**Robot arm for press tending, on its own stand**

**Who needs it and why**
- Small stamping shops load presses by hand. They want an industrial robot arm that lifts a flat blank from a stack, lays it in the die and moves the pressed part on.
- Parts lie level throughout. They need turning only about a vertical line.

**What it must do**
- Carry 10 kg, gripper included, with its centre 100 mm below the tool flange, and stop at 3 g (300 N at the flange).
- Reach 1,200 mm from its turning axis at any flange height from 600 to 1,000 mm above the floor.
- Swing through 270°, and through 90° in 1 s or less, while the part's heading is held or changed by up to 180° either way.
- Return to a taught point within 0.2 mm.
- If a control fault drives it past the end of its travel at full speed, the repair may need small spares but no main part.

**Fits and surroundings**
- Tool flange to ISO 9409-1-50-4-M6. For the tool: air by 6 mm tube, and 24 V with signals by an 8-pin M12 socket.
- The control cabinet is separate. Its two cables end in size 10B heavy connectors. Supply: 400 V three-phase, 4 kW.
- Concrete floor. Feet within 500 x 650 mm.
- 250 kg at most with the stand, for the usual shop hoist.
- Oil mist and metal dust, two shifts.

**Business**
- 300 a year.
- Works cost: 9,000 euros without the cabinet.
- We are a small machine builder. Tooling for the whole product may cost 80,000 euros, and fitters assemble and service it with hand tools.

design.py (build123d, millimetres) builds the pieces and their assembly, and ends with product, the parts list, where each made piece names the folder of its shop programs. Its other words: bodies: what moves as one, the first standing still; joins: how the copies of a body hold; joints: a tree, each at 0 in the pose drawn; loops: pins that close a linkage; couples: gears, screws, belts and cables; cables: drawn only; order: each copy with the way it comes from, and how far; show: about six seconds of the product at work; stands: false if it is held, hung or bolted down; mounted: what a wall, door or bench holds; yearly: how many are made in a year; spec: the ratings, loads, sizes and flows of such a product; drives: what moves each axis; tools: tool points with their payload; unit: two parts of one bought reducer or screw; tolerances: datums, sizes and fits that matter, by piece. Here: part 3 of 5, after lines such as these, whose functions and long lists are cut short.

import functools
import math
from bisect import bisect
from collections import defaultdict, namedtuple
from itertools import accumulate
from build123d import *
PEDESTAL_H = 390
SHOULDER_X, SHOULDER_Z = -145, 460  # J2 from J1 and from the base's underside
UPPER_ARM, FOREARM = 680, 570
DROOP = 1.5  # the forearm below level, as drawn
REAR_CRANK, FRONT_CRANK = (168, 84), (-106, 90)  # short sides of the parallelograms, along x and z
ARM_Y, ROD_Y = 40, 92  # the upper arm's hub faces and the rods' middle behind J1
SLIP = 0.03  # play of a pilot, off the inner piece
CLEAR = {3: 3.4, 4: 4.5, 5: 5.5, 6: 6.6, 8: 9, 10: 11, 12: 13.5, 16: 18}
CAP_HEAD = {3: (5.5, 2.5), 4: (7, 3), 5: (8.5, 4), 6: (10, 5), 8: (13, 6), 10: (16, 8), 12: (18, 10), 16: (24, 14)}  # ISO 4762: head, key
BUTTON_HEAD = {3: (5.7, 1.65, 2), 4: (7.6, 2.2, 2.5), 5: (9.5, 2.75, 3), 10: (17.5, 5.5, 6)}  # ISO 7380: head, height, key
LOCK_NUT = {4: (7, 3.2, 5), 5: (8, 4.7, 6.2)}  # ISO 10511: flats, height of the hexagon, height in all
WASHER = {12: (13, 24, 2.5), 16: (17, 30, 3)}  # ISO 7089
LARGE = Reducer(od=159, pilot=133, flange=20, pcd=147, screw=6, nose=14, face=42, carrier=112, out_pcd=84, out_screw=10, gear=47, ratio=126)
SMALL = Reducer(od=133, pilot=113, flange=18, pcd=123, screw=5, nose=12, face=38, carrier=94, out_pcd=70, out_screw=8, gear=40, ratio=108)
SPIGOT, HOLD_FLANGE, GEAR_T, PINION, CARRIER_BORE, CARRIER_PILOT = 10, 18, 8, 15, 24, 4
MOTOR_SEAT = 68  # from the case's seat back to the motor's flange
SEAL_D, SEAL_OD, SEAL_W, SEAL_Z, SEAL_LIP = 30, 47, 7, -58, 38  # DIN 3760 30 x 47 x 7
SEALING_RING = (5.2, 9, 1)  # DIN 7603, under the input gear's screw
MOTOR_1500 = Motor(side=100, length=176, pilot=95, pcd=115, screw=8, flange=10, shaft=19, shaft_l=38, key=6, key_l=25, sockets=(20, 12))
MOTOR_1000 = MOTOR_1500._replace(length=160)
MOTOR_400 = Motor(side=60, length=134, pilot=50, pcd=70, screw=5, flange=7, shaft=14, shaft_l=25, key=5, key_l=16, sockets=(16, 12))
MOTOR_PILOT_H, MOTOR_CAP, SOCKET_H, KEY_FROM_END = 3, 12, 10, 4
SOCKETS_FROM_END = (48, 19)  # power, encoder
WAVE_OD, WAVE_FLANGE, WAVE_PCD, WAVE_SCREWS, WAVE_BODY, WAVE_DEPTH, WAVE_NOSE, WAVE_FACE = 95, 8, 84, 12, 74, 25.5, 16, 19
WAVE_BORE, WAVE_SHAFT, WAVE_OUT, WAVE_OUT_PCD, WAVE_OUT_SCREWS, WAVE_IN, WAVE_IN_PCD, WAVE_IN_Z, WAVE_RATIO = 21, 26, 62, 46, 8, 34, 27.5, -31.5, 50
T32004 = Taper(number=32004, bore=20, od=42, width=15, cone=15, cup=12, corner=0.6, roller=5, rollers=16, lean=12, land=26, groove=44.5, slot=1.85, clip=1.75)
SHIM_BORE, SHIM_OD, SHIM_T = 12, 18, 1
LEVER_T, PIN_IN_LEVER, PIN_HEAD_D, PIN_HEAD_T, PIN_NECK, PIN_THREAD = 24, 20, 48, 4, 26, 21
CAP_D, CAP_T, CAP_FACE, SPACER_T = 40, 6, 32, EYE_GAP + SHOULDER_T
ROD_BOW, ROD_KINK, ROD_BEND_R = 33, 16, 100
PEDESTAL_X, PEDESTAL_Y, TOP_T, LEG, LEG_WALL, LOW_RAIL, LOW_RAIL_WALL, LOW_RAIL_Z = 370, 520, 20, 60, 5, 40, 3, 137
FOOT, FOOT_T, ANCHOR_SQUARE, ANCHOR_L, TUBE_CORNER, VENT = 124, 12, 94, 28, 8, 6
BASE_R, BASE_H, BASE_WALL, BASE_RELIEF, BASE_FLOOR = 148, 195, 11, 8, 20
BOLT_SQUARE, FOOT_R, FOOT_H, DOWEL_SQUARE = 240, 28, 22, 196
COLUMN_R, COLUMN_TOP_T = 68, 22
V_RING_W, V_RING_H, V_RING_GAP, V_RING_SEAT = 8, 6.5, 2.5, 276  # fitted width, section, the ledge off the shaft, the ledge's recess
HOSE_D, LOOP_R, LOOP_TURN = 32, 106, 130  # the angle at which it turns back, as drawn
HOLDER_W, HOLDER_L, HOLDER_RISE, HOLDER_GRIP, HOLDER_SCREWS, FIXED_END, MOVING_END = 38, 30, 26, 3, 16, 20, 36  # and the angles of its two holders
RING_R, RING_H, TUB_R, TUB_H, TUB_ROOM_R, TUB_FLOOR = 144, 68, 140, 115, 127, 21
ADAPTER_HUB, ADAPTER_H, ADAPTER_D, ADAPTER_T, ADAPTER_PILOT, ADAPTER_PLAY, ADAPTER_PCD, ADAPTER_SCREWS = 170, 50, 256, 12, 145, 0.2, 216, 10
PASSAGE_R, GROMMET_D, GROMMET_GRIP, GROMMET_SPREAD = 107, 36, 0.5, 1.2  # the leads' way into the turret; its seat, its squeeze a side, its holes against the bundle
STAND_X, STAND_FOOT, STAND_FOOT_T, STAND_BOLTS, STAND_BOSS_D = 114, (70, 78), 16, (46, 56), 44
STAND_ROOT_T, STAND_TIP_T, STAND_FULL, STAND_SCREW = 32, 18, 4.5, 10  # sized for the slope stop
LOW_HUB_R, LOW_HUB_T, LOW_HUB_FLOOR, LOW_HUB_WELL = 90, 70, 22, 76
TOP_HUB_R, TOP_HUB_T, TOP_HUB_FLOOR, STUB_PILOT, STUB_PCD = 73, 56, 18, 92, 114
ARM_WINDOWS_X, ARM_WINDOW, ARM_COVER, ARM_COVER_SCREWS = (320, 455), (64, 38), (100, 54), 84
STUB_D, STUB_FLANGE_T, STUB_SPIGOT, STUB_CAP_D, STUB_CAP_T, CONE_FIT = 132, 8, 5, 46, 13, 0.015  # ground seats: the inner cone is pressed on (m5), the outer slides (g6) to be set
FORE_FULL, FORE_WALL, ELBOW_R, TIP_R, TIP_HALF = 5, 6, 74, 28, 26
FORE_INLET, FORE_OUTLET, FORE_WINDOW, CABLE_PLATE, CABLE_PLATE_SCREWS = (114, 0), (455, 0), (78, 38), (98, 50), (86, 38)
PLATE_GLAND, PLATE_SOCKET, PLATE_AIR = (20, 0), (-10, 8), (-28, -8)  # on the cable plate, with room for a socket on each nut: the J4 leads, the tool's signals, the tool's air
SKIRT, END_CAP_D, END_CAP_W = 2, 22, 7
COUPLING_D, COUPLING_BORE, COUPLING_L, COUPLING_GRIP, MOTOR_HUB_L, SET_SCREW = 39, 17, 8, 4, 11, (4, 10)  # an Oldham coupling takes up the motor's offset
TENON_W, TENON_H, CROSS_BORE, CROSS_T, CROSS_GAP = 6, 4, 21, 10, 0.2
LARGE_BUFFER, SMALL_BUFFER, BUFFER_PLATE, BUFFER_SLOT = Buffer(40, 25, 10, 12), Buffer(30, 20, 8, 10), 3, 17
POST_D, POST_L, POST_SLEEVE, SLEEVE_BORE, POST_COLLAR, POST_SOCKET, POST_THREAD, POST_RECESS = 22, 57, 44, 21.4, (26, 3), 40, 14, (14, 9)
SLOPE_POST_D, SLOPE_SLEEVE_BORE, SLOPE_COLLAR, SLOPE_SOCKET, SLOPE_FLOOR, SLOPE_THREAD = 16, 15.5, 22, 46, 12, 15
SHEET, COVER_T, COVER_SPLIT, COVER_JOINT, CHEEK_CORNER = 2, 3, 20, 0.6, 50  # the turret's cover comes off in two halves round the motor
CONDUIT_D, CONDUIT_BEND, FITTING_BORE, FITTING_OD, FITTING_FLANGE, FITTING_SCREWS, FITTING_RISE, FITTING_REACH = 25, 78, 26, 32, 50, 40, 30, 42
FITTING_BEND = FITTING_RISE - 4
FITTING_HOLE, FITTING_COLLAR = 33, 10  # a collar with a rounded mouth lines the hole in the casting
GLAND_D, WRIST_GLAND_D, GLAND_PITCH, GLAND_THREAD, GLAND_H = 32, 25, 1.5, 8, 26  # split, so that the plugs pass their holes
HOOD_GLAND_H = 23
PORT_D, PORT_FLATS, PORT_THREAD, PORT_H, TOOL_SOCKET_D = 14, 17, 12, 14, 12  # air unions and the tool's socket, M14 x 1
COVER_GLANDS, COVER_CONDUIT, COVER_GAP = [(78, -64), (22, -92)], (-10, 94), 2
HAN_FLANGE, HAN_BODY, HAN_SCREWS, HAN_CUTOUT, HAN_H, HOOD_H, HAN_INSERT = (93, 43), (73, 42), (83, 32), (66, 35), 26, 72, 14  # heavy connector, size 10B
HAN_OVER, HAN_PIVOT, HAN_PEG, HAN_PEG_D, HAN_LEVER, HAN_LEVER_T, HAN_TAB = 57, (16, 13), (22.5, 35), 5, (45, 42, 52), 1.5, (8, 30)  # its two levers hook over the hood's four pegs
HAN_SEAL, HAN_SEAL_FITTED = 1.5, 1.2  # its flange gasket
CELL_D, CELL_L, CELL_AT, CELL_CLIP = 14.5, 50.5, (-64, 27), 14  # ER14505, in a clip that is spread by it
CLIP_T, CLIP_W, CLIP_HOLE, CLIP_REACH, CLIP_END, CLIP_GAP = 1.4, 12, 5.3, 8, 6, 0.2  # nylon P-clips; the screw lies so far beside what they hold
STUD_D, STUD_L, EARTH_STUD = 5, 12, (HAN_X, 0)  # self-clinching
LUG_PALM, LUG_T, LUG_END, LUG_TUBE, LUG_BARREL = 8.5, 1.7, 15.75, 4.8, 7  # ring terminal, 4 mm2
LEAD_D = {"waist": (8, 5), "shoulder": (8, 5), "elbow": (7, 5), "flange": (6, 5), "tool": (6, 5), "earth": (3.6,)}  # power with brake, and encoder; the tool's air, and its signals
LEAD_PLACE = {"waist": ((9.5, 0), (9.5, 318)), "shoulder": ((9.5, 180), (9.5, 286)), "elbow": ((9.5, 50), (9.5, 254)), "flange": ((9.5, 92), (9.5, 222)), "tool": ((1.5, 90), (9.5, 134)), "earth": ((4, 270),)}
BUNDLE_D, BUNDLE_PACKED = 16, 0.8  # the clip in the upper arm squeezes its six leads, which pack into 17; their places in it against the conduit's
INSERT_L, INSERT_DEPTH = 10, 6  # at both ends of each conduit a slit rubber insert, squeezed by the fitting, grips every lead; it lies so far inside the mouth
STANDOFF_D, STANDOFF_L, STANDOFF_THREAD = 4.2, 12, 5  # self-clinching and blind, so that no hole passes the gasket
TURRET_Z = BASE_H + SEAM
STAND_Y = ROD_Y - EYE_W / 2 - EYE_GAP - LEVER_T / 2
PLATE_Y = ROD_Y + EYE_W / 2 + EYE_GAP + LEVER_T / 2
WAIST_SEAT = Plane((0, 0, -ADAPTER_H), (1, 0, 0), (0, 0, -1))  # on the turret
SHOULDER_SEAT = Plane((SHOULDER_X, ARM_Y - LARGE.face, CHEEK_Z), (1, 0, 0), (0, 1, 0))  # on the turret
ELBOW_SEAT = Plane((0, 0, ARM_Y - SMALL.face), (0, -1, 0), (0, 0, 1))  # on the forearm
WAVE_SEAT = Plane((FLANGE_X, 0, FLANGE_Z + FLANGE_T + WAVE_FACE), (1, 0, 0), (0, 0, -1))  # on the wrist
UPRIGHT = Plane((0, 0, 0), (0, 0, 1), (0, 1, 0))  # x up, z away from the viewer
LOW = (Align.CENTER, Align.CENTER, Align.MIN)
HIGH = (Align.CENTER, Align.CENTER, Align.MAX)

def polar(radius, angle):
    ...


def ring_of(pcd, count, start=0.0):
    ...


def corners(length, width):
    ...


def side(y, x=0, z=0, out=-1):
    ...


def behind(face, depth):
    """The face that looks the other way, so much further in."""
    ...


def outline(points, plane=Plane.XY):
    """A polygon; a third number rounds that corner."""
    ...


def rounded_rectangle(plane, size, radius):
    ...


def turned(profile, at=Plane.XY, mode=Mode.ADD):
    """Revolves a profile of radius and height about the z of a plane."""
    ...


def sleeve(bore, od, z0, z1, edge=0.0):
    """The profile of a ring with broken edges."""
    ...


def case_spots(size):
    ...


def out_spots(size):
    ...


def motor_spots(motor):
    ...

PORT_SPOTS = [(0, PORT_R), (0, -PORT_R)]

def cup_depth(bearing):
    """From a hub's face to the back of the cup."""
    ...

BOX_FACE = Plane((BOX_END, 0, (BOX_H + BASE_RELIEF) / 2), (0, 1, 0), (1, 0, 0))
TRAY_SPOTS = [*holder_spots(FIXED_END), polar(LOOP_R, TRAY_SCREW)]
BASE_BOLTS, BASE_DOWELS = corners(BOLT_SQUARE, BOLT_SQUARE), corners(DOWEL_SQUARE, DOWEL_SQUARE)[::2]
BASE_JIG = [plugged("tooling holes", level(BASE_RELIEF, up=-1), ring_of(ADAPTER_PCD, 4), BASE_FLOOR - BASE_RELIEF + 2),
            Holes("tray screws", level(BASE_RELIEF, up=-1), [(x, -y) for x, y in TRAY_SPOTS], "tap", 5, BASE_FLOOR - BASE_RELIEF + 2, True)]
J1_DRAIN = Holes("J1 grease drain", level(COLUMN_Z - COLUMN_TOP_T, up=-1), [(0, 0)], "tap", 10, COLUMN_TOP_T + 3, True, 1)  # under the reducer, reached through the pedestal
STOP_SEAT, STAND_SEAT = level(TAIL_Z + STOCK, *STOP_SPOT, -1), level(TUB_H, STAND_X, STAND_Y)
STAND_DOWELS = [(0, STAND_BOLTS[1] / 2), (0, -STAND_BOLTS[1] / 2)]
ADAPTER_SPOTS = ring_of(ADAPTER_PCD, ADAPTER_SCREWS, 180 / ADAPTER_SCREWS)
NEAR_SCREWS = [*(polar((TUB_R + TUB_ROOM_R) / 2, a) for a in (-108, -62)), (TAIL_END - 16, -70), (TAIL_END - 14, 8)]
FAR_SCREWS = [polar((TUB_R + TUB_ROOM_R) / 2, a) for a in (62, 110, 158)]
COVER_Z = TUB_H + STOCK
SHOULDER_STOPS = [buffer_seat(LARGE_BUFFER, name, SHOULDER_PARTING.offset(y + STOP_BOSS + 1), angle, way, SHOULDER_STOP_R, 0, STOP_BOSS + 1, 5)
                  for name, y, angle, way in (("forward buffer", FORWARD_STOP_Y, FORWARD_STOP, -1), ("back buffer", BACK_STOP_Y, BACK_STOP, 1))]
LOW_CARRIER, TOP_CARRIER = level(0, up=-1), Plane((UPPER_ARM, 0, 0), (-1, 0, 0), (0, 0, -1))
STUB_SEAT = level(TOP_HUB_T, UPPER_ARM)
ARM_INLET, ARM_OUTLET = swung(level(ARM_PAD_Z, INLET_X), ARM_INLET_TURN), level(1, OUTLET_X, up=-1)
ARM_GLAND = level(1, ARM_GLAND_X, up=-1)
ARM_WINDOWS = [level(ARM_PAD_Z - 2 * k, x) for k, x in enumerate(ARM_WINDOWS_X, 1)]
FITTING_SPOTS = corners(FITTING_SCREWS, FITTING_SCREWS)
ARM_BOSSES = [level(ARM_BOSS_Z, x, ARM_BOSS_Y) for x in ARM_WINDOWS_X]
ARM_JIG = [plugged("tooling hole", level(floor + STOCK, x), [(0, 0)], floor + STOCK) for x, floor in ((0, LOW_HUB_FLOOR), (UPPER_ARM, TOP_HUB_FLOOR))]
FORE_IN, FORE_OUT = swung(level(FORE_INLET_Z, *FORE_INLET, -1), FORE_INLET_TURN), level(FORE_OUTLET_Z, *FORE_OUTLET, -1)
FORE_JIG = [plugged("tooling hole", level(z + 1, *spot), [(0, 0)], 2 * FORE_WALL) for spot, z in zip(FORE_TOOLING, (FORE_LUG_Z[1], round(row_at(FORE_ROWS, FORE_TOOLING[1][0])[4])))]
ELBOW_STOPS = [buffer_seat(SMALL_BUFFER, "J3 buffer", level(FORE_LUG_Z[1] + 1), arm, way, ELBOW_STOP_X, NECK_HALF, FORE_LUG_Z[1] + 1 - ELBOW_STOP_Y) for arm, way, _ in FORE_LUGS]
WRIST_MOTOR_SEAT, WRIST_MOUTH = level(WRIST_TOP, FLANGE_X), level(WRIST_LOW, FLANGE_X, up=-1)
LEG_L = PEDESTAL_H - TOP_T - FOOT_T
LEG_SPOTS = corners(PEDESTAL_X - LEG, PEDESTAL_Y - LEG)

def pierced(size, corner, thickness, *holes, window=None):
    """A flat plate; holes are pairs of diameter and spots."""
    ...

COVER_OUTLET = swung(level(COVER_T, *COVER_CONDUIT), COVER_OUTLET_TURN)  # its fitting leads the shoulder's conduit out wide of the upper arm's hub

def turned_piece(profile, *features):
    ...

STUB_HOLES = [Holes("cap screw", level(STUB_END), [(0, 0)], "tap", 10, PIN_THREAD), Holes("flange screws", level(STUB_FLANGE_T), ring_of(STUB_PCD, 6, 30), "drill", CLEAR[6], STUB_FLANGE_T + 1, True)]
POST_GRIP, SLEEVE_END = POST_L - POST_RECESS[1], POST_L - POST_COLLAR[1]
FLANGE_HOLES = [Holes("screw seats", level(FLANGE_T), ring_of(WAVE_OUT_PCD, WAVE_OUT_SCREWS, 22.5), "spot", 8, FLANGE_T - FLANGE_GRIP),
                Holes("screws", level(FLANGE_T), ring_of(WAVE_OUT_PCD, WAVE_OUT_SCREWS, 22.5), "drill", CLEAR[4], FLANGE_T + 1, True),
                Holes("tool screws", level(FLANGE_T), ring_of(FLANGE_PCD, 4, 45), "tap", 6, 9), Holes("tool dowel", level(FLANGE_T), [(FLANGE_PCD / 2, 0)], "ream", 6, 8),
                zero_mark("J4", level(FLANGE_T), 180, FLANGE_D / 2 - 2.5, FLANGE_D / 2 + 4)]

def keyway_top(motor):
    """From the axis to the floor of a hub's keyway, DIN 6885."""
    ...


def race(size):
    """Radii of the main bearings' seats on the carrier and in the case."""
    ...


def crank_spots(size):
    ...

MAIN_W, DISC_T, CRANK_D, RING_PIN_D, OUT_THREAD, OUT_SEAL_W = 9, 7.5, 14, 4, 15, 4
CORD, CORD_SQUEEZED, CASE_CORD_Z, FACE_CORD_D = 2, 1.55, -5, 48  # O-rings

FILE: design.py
def make_main_bearing(size):
    return turned_piece(sleeve(*(2 * r for r in race(size)), 0, MAIN_W, 0.5))


def make_output_seal(size):
    return turned_piece(sleeve(size.carrier - 1, 2 * race(size)[1], 0, OUT_SEAL_W, 0.5))


GEAR_FROM, GEAR_TO = 6, MOTOR_SEAT - HOLD_FLANGE + 1  # from the motor's flange


def make_input_gear():
    shaft, neck = MOTOR_1500.shaft / 2, MOTOR_SEAT - HOLD_FLANGE - GEAR_T - 1
    with BuildPart() as gear:
        turned([(shaft, GEAR_FROM), (SEAL_D / 2, GEAR_FROM), (SEAL_D / 2, neck - 3), (SEAL_D / 2 - 1.5, neck), (PINION / 2, neck), (PINION / 2, GEAR_TO),
                (CLEAR[5] / 2, GEAR_TO), (CLEAR[5] / 2, MOTOR_1500.shaft_l), (shaft, MOTOR_1500.shaft_l)])
        Box(MOTOR_1500.key, keyway_top(MOTOR_1500), MOTOR_1500.shaft_l - 2, align=(Align.CENTER, Align.MIN, Align.MIN), mode=Mode.SUBTRACT)
    return gear.part


# ================================================================ Bought: strain wave unit
def make_wave_housing():
    r, body_r = WAVE_OD / 2, (WAVE_BODY - SLIP) / 2
    with BuildPart() as case:
        turned([(WAVE_SHAFT / 2 + 0.4, -WAVE_DEPTH), (body_r - 1, -WAVE_DEPTH), (body_r, 1 - WAVE_DEPTH), (body_r, 0), (r, 0), (r, WAVE_FLANGE), (body_r, WAVE_FLANGE),
                (body_r, WAVE_NOSE), (WAVE_OUT / 2 + 0.4, WAVE_NOSE), (WAVE_OUT / 2 + 0.4, 2), (WAVE_SHAFT / 2 + 0.4, 2)])
        with PolarLocations(WAVE_PCD / 2, WAVE_SCREWS):
            Hole(CLEAR[3] / 2)
    return case.part


def make_wave_output():
    with BuildPart() as disc:
        turned(sleeve(WAVE_SHAFT + 0.8, WAVE_OUT, 2.3, WAVE_FACE, 0.5))
        with Locations(*[(x, y, WAVE_FACE) for x, y in FLANGE_HOLES[1].spots]):
            Cylinder(2, 6, align=HIGH, mode=Mode.SUBTRACT)
    return disc.part


def make_wave_input():
    r, shoulder = WAVE_BORE / 2, -WAVE_DEPTH - 0.4
    with BuildPart() as shaft:
        turned([(r, WAVE_IN_Z), (WAVE_IN / 2, WAVE_IN_Z), (WAVE_IN / 2, shoulder), (WAVE_SHAFT / 2, shoulder), (WAVE_SHAFT / 2, WAVE_FACE - 1), (r, WAVE_FACE - 1)])
        with Locations(*[(x, y, WAVE_IN_Z) for x, y in ring_of(WAVE_IN_PCD, 6)]):
            Cylinder(1.5, 5, align=LOW, mode=Mode.SUBTRACT)
    return shaft.part


# ================================================================ Bought: servo motors
def motor_inside(m):
    """Radius of the room, and where front bearing, stator, rear bearing, brake and encoder begin behind the flange."""
    return 0.45 * m.side, *(-round(share * m.length) for share in (0.04, 0.14, 0.56, 0.65, 0.8))


def motor_sockets(m):
    return [Plane((m.side / 2, 0, z - m.length), (0, 1, 0), (1, 0, 0)) for z in SOCKETS_FROM_END]


def octagon(m, z):
    with BuildSketch(Plane.XY.offset(z)) as sketch:
        RegularPolygon(m.side / 2, 8, major_radius=False, rotation=22.5)
        fillet(sketch.vertices(), m.side / 10)
    return sketch.sketch


def make_motor_housing(m):
    room, front, stator, rear, brake, _ = motor_inside(m)
    hole, seat, width = m.shaft / 2 + 0.3, m.shaft, m.side / 10
    with BuildPart() as housing:
        with BuildSketch():
            RectangleRounded(m.side, m.side, m.side / 10)
            with Locations(*motor_spots(m)):
                Circle(CLEAR[m.screw] / 2, mode=Mode.SUBTRACT)
        extrude(amount=-m.flange)
        extrude(octagon(m, -m.flange), m.flange + MOTOR_CAP - m.length)
        Cylinder((m.pilot - SLIP) / 2, MOTOR_PILOT_H, align=LOW)
        turned([(0, MOTOR_PILOT_H), (hole, MOTOR_PILOT_H), (hole, front), (seat, front), (seat, stator), (room, stator), (room, rear), (seat, rear), (seat, rear - width),
                (hole, rear - width), (hole, brake), (room, brake), (room, -m.length), (0, -m.length)], mode=Mode.SUBTRACT)
        for socket, d in zip(motor_sockets(m), m.sockets):
            with Locations(socket):
                Cylinder(d / 2, SOCKET_H, align=LOW)
    return housing.part


def make_motor_cap(m):
    with BuildPart() as cap:
        extrude(octagon(m, MOTOR_CAP - m.length), -MOTOR_CAP)
        chamfer(cap.edges().group_by(Axis.Z)[0], 3)
        with Locations((0, 0, 3 - m.length)):
            Cylinder(motor_inside(m)[0] - 2, MOTOR_CAP, align=LOW, mode=Mode.SUBTRACT)
    return cap.part


def make_motor_stator(m):
    room, _, stator, rear, *_ = motor_inside(m)
    bore, a, b = m.side / 4 + 0.5, stator - 2, rear + 2
    return turned_piece([(bore, a - 8), (bore + 3, a - 8), (bore + 3, a, 2), (room - 4, a, 2), (room - 4, a - 8), (room, a - 8), (room, b + 8), (room - 4, b + 8), (room - 4, b, 2), (bore + 3, b, 2), (bore + 3, b + 8), (bore, b + 8)])


def key_at(m):
    """A key's place in the shaft: its length along z, its underside on the keyway's floor."""
    return Plane((0, m.shaft / 2 - 0.6 * m.key, m.shaft_l - KEY_FROM_END - m.key_l / 2), (0, 0, 1), (0, 1, 0))


def make_motor_rotor(m):
    _, _, stator, rear, _, encoder = motor_inside(m)
    r, drum, end = (m.shaft - 0.02) / 2, m.side / 4, encoder - 12
    with BuildPart() as rotor:
        turned([(0, m.shaft_l), (r - 0.5, m.shaft_l), (r, m.shaft_l - 0.5), (r, stator - 10), (drum, stator - 10), (drum, rear + 10), (r, rear + 10), (r, end), (0, end)])
        with BuildSketch(key_at(m)):
            SlotOverall(m.key_l, m.key)
        extrude(amount=m.key, mode=Mode.SUBTRACT)
        if m is not MOTOR_400:
            with Locations((0, 0, m.shaft_l)):
                Cylinder(2.5, 14, align=HIGH, mode=Mode.SUBTRACT)
    return rotor.part


def make_motor_bearing(m):
    return turned_piece(sleeve(m.shaft + 0.04, 2 * m.shaft, -m.side / 10, 0, 0.5))


def make_motor_brake(m):
    room, *_, brake, encoder = motor_inside(m)
    return turned_piece(sleeve(m.shaft + 0.6, 2 * room - 4, encoder, brake, 1))

def make_motor_encoder(m):
    room, *_, encoder = motor_inside(m)
    return turned_piece([(m.shaft / 2 + 0.3, encoder), (0.7 * room, encoder), (0.7 * room, encoder - 18), (0, encoder - 18), (0, encoder - 13), (m.shaft / 2 + 0.3, encoder - 13)])


def plug_length(socket):
    return 2 * socket + 4


def make_motor_plug(socket):
    r, end = socket / 2, plug_length(socket)
    return turned_piece([(r, 1), (r + 2.5, 1), (r + 2.5, SOCKET_H + 4), (r + 1, SOCKET_H + 5), (r + 1, end - 8), (r - 1, end), (0, end), (0, SOCKET_H), (r, SOCKET_H)])


def make_key(m):
    with BuildPart() as key:
        with BuildSketch():
            SlotOverall(m.key_l, m.key)
        extrude(amount=m.key)
    return key.part


# ================================================================ Bought: standard parts
def socket_screw(d, length, head, key):
    with BuildPart() as screw:
        turned([(0, -length), (d / 2 - 0.4, -length), (d / 2, 0.4 - length), (d / 2, 0), *head, (0, head[-1][1])])
        with BuildSketch(Plane.XY.offset(head[-1][1])):
            RegularPolygon(key / 2, 6, major_radius=False)
        extrude(amount=-0.55 * head[-1][1], mode=Mode.SUBTRACT)
    return screw.part


def make_cap_screw(d, length):
    r = CAP_HEAD[d][0] / 2
    return socket_screw(d, length, [(r, 0), (r, 0.9 * d), (r - 0.1 * d, d)], CAP_HEAD[d][1])


def make_button_screw(d, length):
    head, high, key = BUTTON_HEAD[d]
    return socket_screw(d, length, [(head / 2, 0), (head / 2, 0.15 * high), (0.42 * head, 0.55 * high), (0.24 * head, high)], key)


def make_set_screw(d, length):
    with BuildPart() as screw:
        turned([(0, -length), (0.38 * d, -length), (d / 2, 0.12 * d - length), (d / 2, 0), (0, 0)])
        with BuildSketch():
            RegularPolygon(d / 4, 6, major_radius=False)
        extrude(amount=-0.6 * d, mode=Mode.SUBTRACT)
    return screw.part


def make_taper_plug():
    """DIN 906 M10 x 1, flush with its face; the taper is left out."""
    with BuildPart() as plug:
        turned([(0, -8), (4.5, -8), (5, -7.5), (5, 0), (0, 0)])
        with BuildSketch():
            RegularPolygon(2.5, 6, major_radius=False)
        extrude(amount=-4, mode=Mode.SUBTRACT)
    return plug.part


def hexagon(flats, height, bore):
    with BuildPart() as nut:
        with BuildSketch():
            RegularPolygon(flats / 2, 6, major_radius=False, rotation=30)
            Circle(bore / 2, mode=Mode.SUBTRACT)
        extrude(amount=height)
    return nut.part


def make_anchor():
    """A wedge anchor, M12; what lies in the concrete is left out."""
    return turned_piece([(0, 0), (6, 0), (6, ANCHOR_L - 1), (5, ANCHOR_L), (0, ANCHOR_L)])


def make_washer(d):
    return turned_piece(sleeve(*WASHER[d][:2], 0, WASHER[d][2]))


def make_dowel(d, length):
    return turned_piece([(0, 0), (0.4 * d, 0), (d / 2, 0.1 * d), (d / 2, length - 0.1 * d), (0.4 * d, length), (0, length)])


def make_inner_ring(b):
    return turned_piece(sleeve(b.bore, b.inner, 0, b.width, 0.3))


def make_outer_ring(b):
    r, shield = b.inner / 2 + 0.1, b.od / 2 - 3
    return turned_piece([(r, 0.3), (shield, 0.3), (shield, 0), (b.od / 2, 0), (b.od / 2, b.width), (shield, b.width), (shield, b.width - 0.3), (r, b.width - 0.3)])


def roller_cone(b):
    """The height at which a taper bearing's cones meet, the way from there to a roller's middle, and the roller's half angle."""
    reach = (b.bore + b.od) / 4 / math.sin(math.radians(b.lean))
    return b.width - 0.53 * b.cone - polar(reach, b.lean)[0], reach, math.atan(b.roller / 2 / reach)


def make_cup(b):
    apex, _, half = roller_cone(b)
    back, front = (0.04 + (z - apex) * math.tan(math.radians(b.lean) + half) for z in (0, b.cup))
    return turned_piece([(back, 0), (b.od / 2, 0, b.corner), (b.od / 2, b.cup), (front, b.cup)])


def make_cone(b):
    """The inner ring with its rollers and cage."""
    (apex, reach, half), lean = roller_cone(b), math.radians(b.lean)
    nose, low, high, length = b.width - b.cone, b.width - 0.87 * b.cone, b.width - 0.19 * b.cone, 0.68 * b.cone  # the raceway lies between two ribs
    r_low, r_high = ((z - apex) * math.tan(lean - half) + 0.05 for z in (low, high))
    cage, flare, sheet, rib = (b.bore + b.od) / 4 + 0.2 * b.roller, 0.41 * b.cone * math.tan(lean), 0.12 * b.roller, 0.35 * b.roller
    with BuildPart() as ring:
        with Locations((0, 0, (low + high) / 2)):
            Cone(cage - flare, cage + flare, 0.82 * b.cone)
            Cone(cage - flare - sheet, cage + flare - sheet, 0.82 * b.cone, mode=Mode.SUBTRACT)
        with Locations(*[Rot(0, 0, 360 * k / b.rollers) * Pos(0, 0, apex) * Rot(0, b.lean, 0) * Pos(0, 0, reach) for k in range(b.rollers)]):
            Cone((reach - length / 2) * math.tan(half), (reach + length / 2) * math.tan(half), length)
        turned([(b.bore / 2, nose), (r_low + sheet, nose), (r_low + sheet, low), (r_low, low), (r_high, high), (r_high + rib, high), (r_high + rib, b.width), (b.bore / 2, b.width, b.corner)])
    return ring.part


def make_circlip(b):
    with BuildPart() as clip:
        with BuildSketch():
            Circle(b.groove / 2)
            with Locations((0, -0.8)):
                Circle(b.groove / 2 - 3.6, mode=Mode.SUBTRACT)
            Rectangle(7, b.groove, align=(Align.CENTER, Align.MAX), mode=Mode.SUBTRACT)
        extrude(amount=b.clip)
    return clip.part


def make_o_ring(bore):
    with BuildPart() as ring:
        Torus((bore + CORD) / 2, CORD / 2)
    return ring.part


def make_lip_seal(shaft, od):
    r, R, w = shaft / 2, od / 2, SEAL_W
    return turned_piece([(R - 0.6, 0), (R, 0.7), (R, w), (R - 2, w), (R - 2, 2), (r + 2.1, 2), (r + 2.3, w - 0.4), (r + 1.6, w - 0.4), (r, 0.72 * w), (r + 1.5, 0)])


def make_buffer(b):
    r = b.stud / 2
    return turned_piece([(0, -b.stud_l), (r - 0.6, -b.stud_l), (r, 0.6 - b.stud_l), (r, 0), (b.d / 2, 0), (b.d / 2, BUFFER_PLATE), (b.d / 2 - 0.5, BUFFER_PLATE), (b.d / 2 - 0.5, b.height, 1.5), (0, b.height)])


def make_stop_sleeve(bore):
    return turned_piece(sleeve(bore, POST_SLEEVE, 0, SLEEVE_END, 0.5))


def gland_spots(d):
    return ring_of(0.4 * d, 2)


def make_gland(d, height, holes):
    """holes: pairs of diameter and spot."""
    with BuildPart() as gland:
        add(hexagon(d + 3, 5.5, d - 4))
        turned([(0, -GLAND_THREAD), (d / 2, -GLAND_THREAD), (d / 2, 8), (d / 2 + 1.5, 8), (d / 2 + 1.5, height, 3), (0, height)])
        for bore, spot in holes:
            with Locations(spot):
                Hole(bore / 2)
    return gland.part


def make_port(nose, bore):
    """An air union or a signal socket for a panel."""
    with BuildPart() as port:
        add(hexagon(PORT_FLATS, 4, bore))
        turned([(bore / 2, -PORT_THREAD), (PORT_D / 2, -PORT_THREAD), (PORT_D / 2, 2), (nose / 2, 2), (nose / 2, PORT_H, 1), (bore / 2, PORT_H)])
    return port.part


def make_hose_holder():
    """The hose lies along y. Its lid is drawn shut, with two holes where it opens for the driver."""
    with BuildPart() as holder:
        with BuildSketch(Plane.XZ):
            Rectangle(HOLDER_W, HOLDER_RISE, align=(Align.CENTER, Align.MIN))
            with Locations((0, HOLDER_RISE)):
                Circle(HOLDER_W / 2)
                Circle(HOSE_D / 2 + 1.2, mode=Mode.SUBTRACT)
        extrude(amount=HOLDER_L / 2, both=True)
        with Locations(*[(x, y, HOLDER_GRIP) for x, y in ring_of(HOLDER_SCREWS, 2, 90)]):
            Cylinder(5.5, 2 * HOLDER_RISE, align=LOW, mode=Mode.SUBTRACT)
            Hole(CLEAR[5] / 2)
    return holder.part


def make_conduit_elbow():
    with BuildPart() as elbow:
        add(pierced((FITTING_FLANGE, FITTING_FLANGE), 5, 4, (CLEAR[4], FITTING_SPOTS), (FITTING_BORE, [(0, 0)])))
        with BuildLine(Plane.XZ) as line:
            RadiusArc((0, 4), (FITTING_BEND, FITTING_RISE), FITTING_BEND)
            Line((FITTING_BEND, FITTING_RISE), (FITTING_REACH, FITTING_RISE))
        with BuildSketch(Plane.XY.offset(4)):
            Circle(FITTING_OD / 2)
            Circle(FITTING_BORE / 2, mode=Mode.SUBTRACT)
        sweep(path=line.wire())
        turned([(FITTING_BORE / 2, 0), (FITTING_BORE / 2, -FITTING_COLLAR, 2), (FITTING_HOLE / 2 - 1, -FITTING_COLLAR), (FITTING_HOLE / 2 - 1, 0)])
    return elbow.part


def make_connector_housing():
    with BuildPart() as housing:
        add(pierced(HAN_FLANGE, 4, 4, (CLEAR[4], corners(*HAN_SCREWS))))
        extrude(rounded_rectangle(Plane.XY, HAN_BODY, 6), HAN_H)
        extrude(rounded_rectangle(Plane.XY, (HAN_CUTOUT[0] - 2, HAN_CUTOUT[1] - 2), 3), -HAN_INSERT)
    return housing.part


def make_connector_lever():
    """Drawn shut, on the housing's origin, with its two rivets."""
    (px, pz), (hx, hz), (end, top, width), r = HAN_PIVOT, HAN_PEG, HAN_LEVER, HAN_PEG_D / 2
    cheek = [(px - 7, pz - 7, 5), (px + 7, pz - 7, 5), (end, HAN_H), (end, top), (px, top, 2), (px, hz + r), (hx + r, hz + r, 2), (hx + r, hz - r, 2), (px, hz - r), (px - 7, pz + 7, 5)]
    with BuildPart() as lever:
        extrude(outline(cheek, Plane.XZ), width / 2, both=True)
        Box(2 * (end - HAN_LEVER_T), width - 2 * HAN_LEVER_T, 3 * top, mode=Mode.SUBTRACT)
        with Locations((end, 0, top)):
            Box(*HAN_TAB, HAN_LEVER_T, align=(Align.MIN, Align.CENTER, Align.MAX))
        for out in (1, -1):
            turned(sleeve(0, 7, HAN_BODY[1] / 2, HAN_OVER / 2), side(0, px, pz, out))
    return lever.part


def make_connector_seal():
    return pierced(HAN_FLANGE, 4, HAN_SEAL, (4, corners(*HAN_SCREWS)), window=(HAN_CUTOUT, 2, [(0, 0)]))


def make_connector_hood():
    with BuildPart() as hood:
        extrude(rounded_rectangle(Plane.XY.offset(HAN_H), HAN_BODY, 6), HOOD_H - HAN_H)
        fillet(hood.edges().group_by(Axis.Z)[-1], 5)
        turned([(0, HOOD_H), (15, HOOD_H), (15, HOOD_H + HOOD_GLAND_H, 5), (0, HOOD_H + HOOD_GLAND_H)])
        with Locations(*[side(0, k * HAN_PEG[0], HAN_PEG[1]) for k in (1, -1)]):
            Cylinder(HAN_PEG_D / 2, HAN_OVER - 1)
    return hood.part


def make_cell():
    return turned_piece([(0, -CELL_L / 2), (CELL_D / 2, -CELL_L / 2, 1), (CELL_D / 2, CELL_L / 2, 1), (0, CELL_L / 2)])


def make_p_clip(d):
    """What it holds lies along y, over the origin; its screw stands toward +x."""
    r, bend, screw = (d + CLIP_T) / 2, 1 + CLIP_T / 2, d / 2 + CLIP_REACH
    middle, leg = r + CLIP_T / 2, 1.5 * CLIP_T + CLIP_GAP
    fall = math.degrees(math.asin((middle - leg - bend) / (r + bend)))
    knee, end = polar(r + bend, fall)[0], screw + CLIP_END
    with BuildPart() as clip:
        with BuildLine(Plane.XZ) as path:
            Line((end, CLIP_T / 2), (0, CLIP_T / 2))
            CenterArc((0, middle), r, -90, -270 - fall)
            CenterArc((knee, leg + bend), bend, 180 - fall, 90 + fall)
            Line((knee, leg), (end, leg))
        with BuildSketch(Plane((end, 0, CLIP_T / 2), (0, 1, 0), (-1, 0, 0))):
            Rectangle(CLIP_W, CLIP_T)
        sweep(path=path.line)
        with Locations((screw, 0)):
            Cylinder(CLIP_HOLE / 2, 8 * CLIP_T, mode=Mode.SUBTRACT)
        fillet(clip.edges().filter_by(Axis.Z).group_by(Axis.X)[-1], 0.4 * CLIP_W)
    return clip.part


def make_ring_terminal():
    with BuildPart() as lug:
        with BuildSketch():
            Circle(LUG_PALM / 2)
            Rectangle(LUG_END - LUG_BARREL + 1, LUG_TUBE + 1, align=(Align.MIN, Align.CENTER))
            Circle(CLIP_HOLE / 2, mode=Mode.SUBTRACT)
        extrude(amount=LUG_T)
        turned(sleeve(0, LUG_TUBE - 0.2, LUG_END - LUG_BARREL, LUG_END), Plane((0, 0, LUG_TUBE / 2), (0, 1, 0), (1, 0, 0)))
    return lug.part


def make_clinch_standoff():
    """Its head, which sinks into the sheet, is left out."""
    floor = STANDOFF_L - STANDOFF_THREAD
    return turned_piece([(0, 0), (STANDOFF_D / 2, 0), (STANDOFF_D / 2, STANDOFF_L), (1.5, STANDOFF_L), (1.5, floor), (0, floor)])


def make_clinch_stud():
    return turned_piece([(0, 0), (STUD_D / 2, 0), (STUD_D / 2, STUD_L - 0.6), (STUD_D / 2 - 0.6, STUD_L), (0, STUD_L)])


def make_lock_nut(d):
    flats, high, whole = LOCK_NUT[d]
    with BuildPart() as nut:
        add(hexagon(flats, high, d))
        turned([(d / 2, high), (0.47 * flats, high), (0.4 * flats, whole), (d / 2, whole)])
    return nut.part


def make_shim_pack():
    return turned_piece(sleeve(SHIM_BORE, SHIM_OD, 0, SHIM_T))


def make_sealing_ring():
    return turned_piece(sleeve(*SEALING_RING[:2], 0, SEALING_RING[2]))


def make_end_cap():
    r, w = END_CAP_D / 2 + 0.15, END_CAP_W
    return turned_piece([(0, 0), (r, 0), (r, 0.7 - w), (r - 0.6, -w), (r - 2, -w), (r - 2, -2), (0, -2)])


def make_v_ring():
    """Drawn stretched on its shaft, from a free bore of 225, with its back on z = 0; the lip is drawn into the face that it runs on."""
    r = ADAPTER_D / 2
    return turned_piece([(r, 0), (r + 5, 0), (r + 5, -3.5), (r + 2.5, -4.2), (r + V_RING_H, 0.8 - V_RING_W), (r + V_RING_H - 0.8, -V_RING_W - 0.5), (r, -5.5)])


def grommet_hole(name, k):
    radius, angle = LEAD_PLACE[name][k]
    return polar(GROMMET_SPREAD * radius, angle)


def make_harness_grommet():
    with BuildPart() as grommet:
        turned([(0, 0), (GROMMET_D / 2 - 1, 0), (GROMMET_D / 2 + GROMMET_GRIP, 2), (GROMMET_D / 2 + GROMMET_GRIP, TUB_FLOOR + 1), (0, TUB_FLOOR + 1)])
        for name, sizes in LEAD_D.items():
            for k, d in enumerate(sizes):
                with Locations(grommet_hole(name, k)):
                    Hole(d / 2)
    return grommet.part


def first_lead(places):
    return next(iter(places.values()))[0]


def make_conduit_insert(places):
    """Its outer face lies on z = 0, and its first lead on x."""
    r = FITTING_BORE / 2 + GROMMET_GRIP
    with BuildPart() as insert:
        turned([(0, -INSERT_L), (r - 1, -INSERT_L), (r, 1.5 - INSERT_L), (r, 0), (0, 0)])
        for name, spots in places.items():
            for d, (radius, angle) in zip(LEAD_D[name], spots):
                with Locations(polar(GROMMET_SPREAD * radius, angle - first_lead(places)[1])):
                    Hole(d / 2)
    return insert.part


# ================================================================ Where the links stand
ALONG = Vector(-math.cos(math.radians(DROOP)), 0, -math.sin(math.radians(DROOP)))  # the forearm
J2 = Vector(SHOULDER_X, 0, PEDESTAL_H + SHOULDER_Z)
J3 = J2 + Vector(0, 0, UPPER_ARM)
WRIST = J3 + ALONG * FOREARM
WORLD, BASE_AT, TURRET_AT, WRIST_AT = Pos(), Pos(0, 0, PEDESTAL_H), Pos(0, 0, PEDESTAL_H + TURRET_Z), Pos(WRIST)
ADAPTER_AT, STAND_AT = TURRET_AT * WAIST_SEAT.location, TURRET_AT * STAND_SEAT.location
ARM_AT = Pos(J2) * Pos(0, ARM_Y, 0) * UPRIGHT.location
FORE_AT = Plane(J3, ALONG, (0, 1, 0)).location
PLATE_AT, STUB_AT = side(PLATE_Y, J3.X, J3.Z).location, ARM_AT * STUB_SEAT.location
LEVER_AT, SHAFT_AT, WAVE_AT = WRIST_AT * side(STAND_Y + LEVER_T / 2).location, WRIST_AT * side(0).location, WRIST_AT * WAVE_SEAT.location
FLANGE_AT = WAVE_AT * Pos(0, 0, WAVE_FACE)
PANEL_AT = BASE_AT * BOX_FACE.offset(SHEET).location
COVER_AT, GROMMET_AT = TURRET_AT * Pos(0, 0, COVER_Z), TURRET_AT * Pos(PASSAGE_R, 0, -1)
OVER = Rot(180, 0, 0)
REAR_ROD_AT = Pos(J2) * Pos(REAR_CRANK[0], ROD_Y, REAR_CRANK[1]) * UPRIGHT.location
FRONT_ROD_AT = Pos(FRONT_CRANK[0], ROD_Y, FRONT_CRANK[1]) * FORE_AT
STAND_PIN, PLATE_REAR_PIN = REAR_ROD_AT * Rot(0, 0, ROD_KINK), REAR_ROD_AT * Pos(UPPER_ARM, 0, 0) * Rot(0, 0, 180 - ROD_KINK) * OVER
PLATE_FRONT_PIN, LEVER_PIN = FRONT_ROD_AT * OVER, FRONT_ROD_AT * Pos(FOREARM, 0, 0) * Rot(0, 0, 180)

# A powered joint: its motor and the reducer's case ride on one link, the reducer's output on the other.
Drive = namedtuple("Drive", "name reducer motor seat output link driven")
WAIST = Drive("waist", LARGE, MOTOR_1500, ADAPTER_AT, ADAPTER_AT, "turret", "base")
SHOULDER = Drive("shoulder", LARGE, MOTOR_1500, TURRET_AT * SHOULDER_SEAT.location, ARM_AT * behind(LOW_CARRIER, -LARGE.face).location, "turret", "upper arm")
ELBOW = Drive("elbow", SMALL, MOTOR_1000, FORE_AT * ELBOW_SEAT.location, ARM_AT * behind(TOP_CARRIER, -SMALL.face).location, "forearm", "upper arm")
MOTOR_AT = {drive.name: drive.seat * Pos(0, 0, -MOTOR_SEAT) for drive in (WAIST, SHOULDER, ELBOW)}
MOTOR_AT["flange"] = WRIST_AT * behind(WRIST_MOTOR_SEAT, 0).location * Rot(0, 0, 90)
COUPLING_AT = WAVE_AT * Pos(0, 0, WAVE_IN_Z) * Rot(0, 180, 0)
CROSS_AT, MOTOR_HUB_AT = (COUPLING_AT * Pos(0, 0, COUPLING_L + z) for z in (CROSS_GAP, CROSS_T + 2 * CROSS_GAP))
TRAY_AT, CABLE_PLATE_AT = BASE_AT * Pos(0, 0, BASE_FLOOR), FORE_AT * FORE_OUT.location
FIXED_HOLDER = TRAY_AT * Rot(0, 0, FIXED_END) * Pos(LOOP_R, 0, SHEET)
MOVING_HOLDER = TURRET_AT * Rot(0, 0, MOVING_END) * Pos(LOOP_R, 0, -ADAPTER_T) * OVER
ARM_EARTH, ARM_CLIP_SCREW = (ARM_AT * face.location * Rot(0, 0, turn) for face, turn in zip(ARM_BOSSES, (180, 90)))
ARM_CLIP = ARM_CLIP_SCREW * Pos(-BUNDLE_D / 2 - CLIP_REACH, 0, 0)
REDUCER_NAME = {LARGE: "Large reducer", SMALL: "Small reducer"}
MOTOR_NAME = {MOTOR_1500: "Large motor", MOTOR_1000: "Elbow motor", MOTOR_400: "Wrist motor"}


# ================================================================ Putting it together
PLACES, BODIES, JOINS = defaultdict(list), defaultdict(list), []
UP, DOWN = (0, 0, 1), (0, 0, -1)


def point(at, local=(0, 0, 0)):
    return [round(v, 3) for v in (at * Pos(local)).position]


def heading(at, local=UP):
    return [round(v, 6) for v in (at * Pos(local)).position - at.position]


def on(at, spots=((0, 0),), z=0.0, over=False):
    """Places on a pattern, at a height in the frame of a placed piece or face."""
    return [at * Pos(*spot, z) * (OVER if over else Pos()) for spot in spots]


def fit(piece, body, places):
    """Notes where copies of a piece sit and what they move with, and names them."""
    names = [f"{piece}-{len(PLACES[piece]) + k}" for k, _ in enumerate(places, 1)]
    PLACES[piece] += places
    BODIES[body] += names
    return names


def step(names, at, way=UP, travel=70):
    return [{"put": names, "from": heading(at, way), "travel": travel}]


def put(piece, body, places, way=UP, travel=70, join=None):
    """A step of the assembly; the copies come from a way in their own frame."""
    names = fit(piece, body, places)
    JOINS.extend([name, *join] for name in names if join)
    return step(names, places[0], way, travel)


def group(name, steps, at, way=UP, travel=100):
    return [{"group": name, "steps": steps}, *step([f"@{name}"], at, way, travel)]


def screws(d, length, body, places, head="Cap"):
    return put(f"{head} screw M{d}x{length}", body, places, travel=length + 10)


def placed(piece, shape):
    return [at * shape for at in PLACES[piece]]


def pedestal():
    """The frame is welded, milled and painted in the shop before it is set down and anchored; here it is built where it stands."""
    steps = put("Foot plate", "base", on(WORLD, LEG_SPOTS))
    steps += put("Leg", "base", [at * Rot(0, 90, 0) for at in on(WORLD, LEG_SPOTS, FOOT_T + LEG_L / 2)], (-1, 0, 0))
    JOINS.extend([f"Leg-{k}", f"Foot plate-{k}", "weld"] for k in range(1, 5))
    x, y = LEG_SPOTS[0]
    for rail, z in (("low rail", LOW_RAIL_Z), ("top rail", FOOT_T + LEG_L - LEG / 2)):
        steps += put(f"Short {rail}", "base", on(WORLD, [(0, y), (0, -y)], z), travel=LEG_L)
        steps += put(f"Long {rail}", "base", [at * Rot(0, 0, 90) for at in on(WORLD, [(x, 0), (-x, 0)], z)], travel=LEG_L)
        for name, legs in ((f"Short {rail}-1", (1, 2)), (f"Short {rail}-2", (3, 4)), (f"Long {rail}-1", (1, 4)), (f"Long {rail}-2", (2, 3))):
            JOINS.extend([name, f"Leg-{k}", "weld"] for k in legs)
    steps += put("Top plate", "base", on(WORLD, z=PEDESTAL_H - TOP_T))
    JOINS.extend(["Top plate-1", f"{length} top rail-{k}", "weld"] for length in ("Short", "Long") for k in (1, 2))
    anchors = [(x + u, y + v) for x, y in LEG_SPOTS for u, v in corners(ANCHOR_SQUARE, ANCHOR_SQUARE)]
    steps += put("Floor anchor", "base", on(WORLD, anchors)) + put("Washer M12", "base", on(WORLD, anchors, FOOT_T)) + put("Nut M12", "base", on(WORLD, anchors, FOOT_T + WASHER[12][2]))
    return steps + put("Dowel 10x20", "base", on(BASE_AT, BASE_DOWELS, -10), join=("Top plate-1", "press"))


def reducer(drive, casting):
    """Seal, reducer, screws and grease plugs go into the link that carries the motor."""
    size, name, seat, output = drive.reducer, REDUCER_NAME[drive.reducer], drive.seat, drive.output
    steps = put("Input seal", drive.link, on(seat, z=SEAL_Z), travel=120, join=(casting, "press"))
    unit = fit(f"{name} case", drive.link, [seat]) + fit(f"{name} bearing", drive.link, [*on(seat, z=-SPIGOT), *on(seat, z=size.flange - 2)])
    unit += fit(f"{name} seal", drive.link, on(seat, z=size.flange + size.nose - OUT_SEAL_W)) + fit(f"{name} carrier", drive.driven, [output])
    unit += fit(f"{name} disc", drive.driven, [output, *on(output, z=DISC_T + 0.5)]) + fit(f"{name} crank", drive.driven, on(output, crank_spots(size)))
    rings = put(f"{name} O-ring", drive.link, on(seat, z=CASE_CORD_Z), DOWN, 40) + put("Face O-ring", drive.driven, on(output, z=size.face - CORD_SQUEEZED / 2), travel=10)
    steps += group(f"{drive.name} reducer", step(unit, seat) + rings, seat)
    steps += screws(size.screw, 30, drive.link, on(seat, case_spots(size), size.flange))
    return steps + put("Taper plug", drive.link, on(seat, PORT_SPOTS, -MOTOR_SEAT, True))


def motor(m, joint, link):
    """A servo motor with its key."""
    name, at, (_, front, _, rear, *_) = MOTOR_NAME[m], MOTOR_AT[joint], motor_inside(m)
    unit = [copy for part in ("housing", "cap", "stator", "brake", "encoder") for copy in fit(f"{name} {part}", link, [at])]
    unit += fit(f"{name} bearing", link, [*on(at, z=front), *on(at, z=rear)]) + fit(f"{name} rotor", f"{joint} rotor", [at])
    return step(unit, at) + put(f"Key {m.key}x{m.key_l}", f"{joint} rotor", [at * key_at(m).location], travel=10)


def motor_screws(m, joint, link):
    return screws(m.screw, 25 if m.screw == 8 else 16, link, on(MOTOR_AT[joint], motor_spots(m), -m.flange, True))


MOTORS = {"waist": (MOTOR_1500, "turret"), "shoulder": (MOTOR_1500, "turret"), "elbow": (MOTOR_1000, "forearm"), "flange": (MOTOR_400, "wrist")}


def motor_plugs():
    """The harness is made up and tested with its plugs on, and drawn in from the base, the large plugs first; glands, grommet, conduits and fittings are split, and close round it."""
    return [s for joint, (m, link) in MOTORS.items() for socket, d in zip(motor_sockets(m), m.sockets)
            for s in put(f"Motor plug M{d}", link, [MOTOR_AT[joint] * socket.location], travel=SOCKET_H + 4)]


def geared_motor(drive):
    at, rotor = MOTOR_AT[drive.name], f"{drive.name} rotor"
    steps = motor(drive.motor, drive.name, drive.link) + put(f"{REDUCER_NAME[drive.reducer]} input gear", rotor, [at])
    steps += put("Sealing ring", rotor, on(at, z=GEAR_TO)) + screws(5, 25, rotor, on(at, z=GEAR_TO + SEALING_RING[2]))
    return group(f"{drive.name} motor", steps, at, DOWN, 110) + motor_screws(drive.motor, drive.name, drive.link)


def carrier_screws(drive, floor):
    size = drive.reducer
    return screws(size.out_screw, 35 if size is LARGE else 30, drive.driven, on(drive.output, out_spots(size), size.face + floor))


def glands(body, at, spots, sheet, piece="Cable gland", nut=None):
    """Glands or ports in a sheet, with their locknuts."""
    return put(piece, body, on(at, spots, sheet), travel=20) + put(nut or f"{piece} locknut", body, on(at, spots, 0, True), travel=20)


def hose_holder(body, at):
    return put("Hose holder", body, [at], travel=20) + screws(5, 12, body, on(at, ring_of(HOLDER_SCREWS, 2, 90), HOLDER_GRIP), "Button")


def stop_post(name, body, at, post, cushion):
    return group(name, put(post, body, [at]) + put(cushion, body, [at], DOWN, POST_L + SLOPE_SOCKET + 10), at)


def buffers(piece, body, at, seats):
    return [s for _, hole in seats for s in put(piece, body, [at * hole.face.location], travel=15)]


def conduit_insert(body, fitting, conduit, mouth):
    """Into the fitting that was placed last."""
    return put(conduit.insert, body, [insert_at(conduit, mouth)], travel=INSERT_L + INSERT_DEPTH + 4, join=(f"{fitting}-{len(PLACES[fitting])}", "press"))


def conduit_elbow(body, at, conduit, mouth, screw_l=12):
    steps = put("Conduit elbow", body, [at]) + conduit_insert(body, "Conduit elbow", conduit, mouth)
    return group(f"conduit elbow {len(PLACES['Conduit elbow'])}", steps, at, travel=20) + screws(4, screw_l, body, on(at, FITTING_SPOTS, 4))


def waist():
    """The turret on its base."""
    adapter = put("Waist adapter", "turret", [ADAPTER_AT]) + reducer(WAIST, "Waist adapter-1") + hose_holder("turret", MOVING_HOLDER)
    steps = put("Turret", "turret", [TURRET_AT]) + group("adapter", adapter, ADAPTER_AT) + screws(8, 25, "turret", on(ADAPTER_AT, ADAPTER_SPOTS, ADAPTER_T - ADAPTER_H))
    stop = TURRET_AT * STOP_SEAT.location
    steps += stop_post("waist stop", "turret", stop, "Stop post", "Stop sleeve") + screws(8, 100, "turret", on(stop, z=POST_GRIP))
    steps += put("V-ring", "turret", [TURRET_AT], DOWN, 110, join=("Waist adapter-1", "press"))
    base = put("Base", "base", [BASE_AT]) + put("Taper plug", "base", on(BASE_AT * BASE_JIG[0].face.location, BASE_JIG[0].spots))
    base += put("Taper plug", "base", [BASE_AT * J1_DRAIN.face.location])
    tray = put("Tray floor", "base", [TRAY_AT]) + put("Tray wall", "base", on(TRAY_AT, z=SHEET), join=("Tray floor-1", "weld"))
    base += group("tray", tray, TRAY_AT, travel=BASE_H) + hose_holder("base", FIXED_HOLDER) + screws(5, 10, "base", on(TRAY_AT, TRAY_SPOTS[2:], SHEET), "Button")
    steps += group("base", base, BASE_AT, DOWN, 150) + carrier_screws(WAIST, COLUMN_TOP_T)
    steps = group("waist", steps, BASE_AT)
    for spots, out in ((BASE_BOLTS[:2], 1), (BASE_BOLTS[2:], -1)):  # the bolts come in from the sides, under the turret
        for piece, z in (("Washer M16", FOOT_H), ("Cap screw M16x45", FOOT_H + WASHER[16][2])):
            steps.append({"put": fit(piece, "base", on(BASE_AT, spots, z)), "path": [[0, 0, 55], [0, out * PEDESTAL_Y / 2, 0]]})
    return steps


def turret_top():
    steps = put("Harness grommet", "turret", [GROMMET_AT], join=("Turret-1", "press")) + geared_motor(WAIST)
    steps += put("Dowel 6x16", "turret", on(STAND_AT, STAND_DOWELS, -10), join=("Turret-1", "press")) + put("Rod stand", "turret", [STAND_AT], travel=20)
    steps += screws(STAND_SCREW, 35, "turret", on(STAND_AT, corners(*STAND_BOLTS), STAND_FOOT_T - 2)) + reducer(SHOULDER, "Turret-1") + geared_motor(SHOULDER)
    return steps + buffers("Shoulder buffer", "turret", TURRET_AT, SHOULDER_STOPS)


ARM_ELBOWS = [ARM_AT * face.location * Rot(0, 0, 180) for face in (ARM_INLET, ARM_OUTLET)]
COVER_ELBOW, FORE_ELBOW = COVER_AT * COVER_OUTLET.location, FORE_AT * FORE_IN.location * Rot(0, 0, 90)
WRIST_GLAND_AT = CABLE_PLATE_AT * Pos(*PLATE_GLAND) * Rot(0, 0, 90)

def turret_covers():
    """Each half is lifted off its rim and drawn out sideways, with the motor and both arms in place; the near half rises far enough for its leads to pass under it."""
    near = put("Near cover", "turret", [COVER_AT]) + glands("turret", COVER_AT, COVER_GLANDS, COVER_T)
    far = put("Far cover", "turret", [COVER_AT]) + conduit_elbow("turret", COVER_ELBOW, SHOULDER_CONDUIT, COVER_MOUTH, 14)
    far += put("Lock nut M4", "turret", on(COVER_ELBOW, FITTING_SPOTS, -COVER_T, True))
    steps = []
    for name, half, spots, out, under in (("near cover", near, NEAR_SCREWS, -1, GLAND_THREAD + LEAD_D["waist"][0] + 1), ("far cover", far, FAR_SCREWS, 1, FITTING_COLLAR)):
        aside = [0, out * 2 * TUB_R, 0]
        steps += [{"group": name, "steps": half}, {"put": [f"@{name}"], "path": [[0, 0, under - COVER_T + 0.5], aside]}]
        steps.append({"put": fit("Button screw M5x12", "turret", on(COVER_AT, spots, COVER_T)), "path": [[0, 0, 20], aside]})
    return steps


def upper_arm():
    steps = put("Upper arm", "upper arm", [ARM_AT]) + put("Taper plug", "upper arm", [ARM_AT * hole.face.location for hole in ARM_JIG])
    steps += put("Elbow gland", "upper arm", [ARM_AT * ARM_GLAND.location * Rot(0, 0, 90)])
    steps += conduit_elbow("upper arm", ARM_ELBOWS[0], SHOULDER_CONDUIT, INLET_MOUTH) + conduit_elbow("upper arm", ARM_ELBOWS[1], ELBOW_CONDUIT, OUTLET_MOUTH)
    steps += put("Ring terminal", "upper arm", [ARM_EARTH]) + screws(5, 10, "upper arm", on(ARM_EARTH, z=LUG_T), "Button")
    steps += put("Harness clip", "upper arm", [ARM_CLIP]) + screws(5, 12, "upper arm", on(ARM_CLIP_SCREW, z=2 * CLIP_T + CLIP_GAP), "Button")
    windows = [ARM_AT * face.location for face in ARM_WINDOWS]
    steps += put("Arm cover", "upper arm", windows) + screws(5, 10, "upper arm", [s for at in windows for s in on(at, ring_of(ARM_COVER_SCREWS, 2), SHEET)], "Button")
    return group("upper arm", steps, ARM_AT) + carrier_screws(SHOULDER, LOW_HUB_FLOOR)


def bearing(b, at, inner, outer, way=UP):
    return step(fit(f"Bearing {b.number} inner", inner, [at]) + fit(f"Bearing {b.number} outer", outer, [at]), at, way)


def circlip(b, body, at, travel=20):
    return put(f"Circlip {b.od}", body, [at], travel=travel)


def cap(body, at):
    """The cap and the screw that clamp a pivot."""
    return put("Pivot cap", body, [at], travel=15) + screws(10, 25, body, on(at, z=CAP_T), "Button")


def taper_pivot(b, middle, width, inner, outer, hub):
    """Circlips, cups, cones and seals go into a hub from both sides."""
    steps, cup = [], width / 2 - cup_depth(b)
    for at in (middle, middle * OVER):
        steps += circlip(b, outer, *on(at, z=cup - b.clip), travel=40)
    for at in (middle * OVER, middle):
        steps += bearing(b, *on(at, z=cup), inner, outer) + put(f"Pivot seal {b.od}", outer, on(at, z=width / 2, over=True), DOWN, 20, join=(hub, "press"))
    return steps


def forearm():
    steps = put("Forearm", "forearm", [FORE_AT]) + put("Taper plug", "forearm", [FORE_AT * hole.face.offset(-1).location for hole in FORE_JIG])
    steps += reducer(ELBOW, "Forearm-1") + geared_motor(ELBOW) + conduit_elbow("forearm", FORE_ELBOW, ELBOW_CONDUIT, FORE_MOUTH) + buffers("Elbow buffer", "forearm", FORE_AT, ELBOW_STOPS)
    plate = put("Cable plate", "forearm", [CABLE_PLATE_AT]) + glands("forearm", WRIST_GLAND_AT, [(0, 0)], SHEET, "Wrist gland")
    plate += [s for piece, spot in (("Tool socket", PLATE_SOCKET), ("Air union", PLATE_AIR)) for s in glands("forearm", CABLE_PLATE_AT * Pos(*spot) * Rot(0, 0, 90), [(0, 0)], SHEET, piece, "Panel nut")]
    steps += group("cable plate", plate, CABLE_PLATE_AT) + screws(4, 10, "forearm", on(CABLE_PLATE_AT, corners(*CABLE_PLATE_SCREWS), SHEET), "Button")
    steps += taper_pivot(T32004, SHAFT_AT, 2 * TIP_HALF, "wrist", "forearm", "Forearm-1")
    steps = group("forearm", steps, FORE_AT, DOWN) + carrier_screws(ELBOW, TOP_HUB_FLOOR)
    return steps + put("Elbow stub", "upper arm", [STUB_AT]) + screws(6, 20, "upper arm", on(STUB_AT, STUB_HOLES[1].spots, STUB_FLANGE_T))
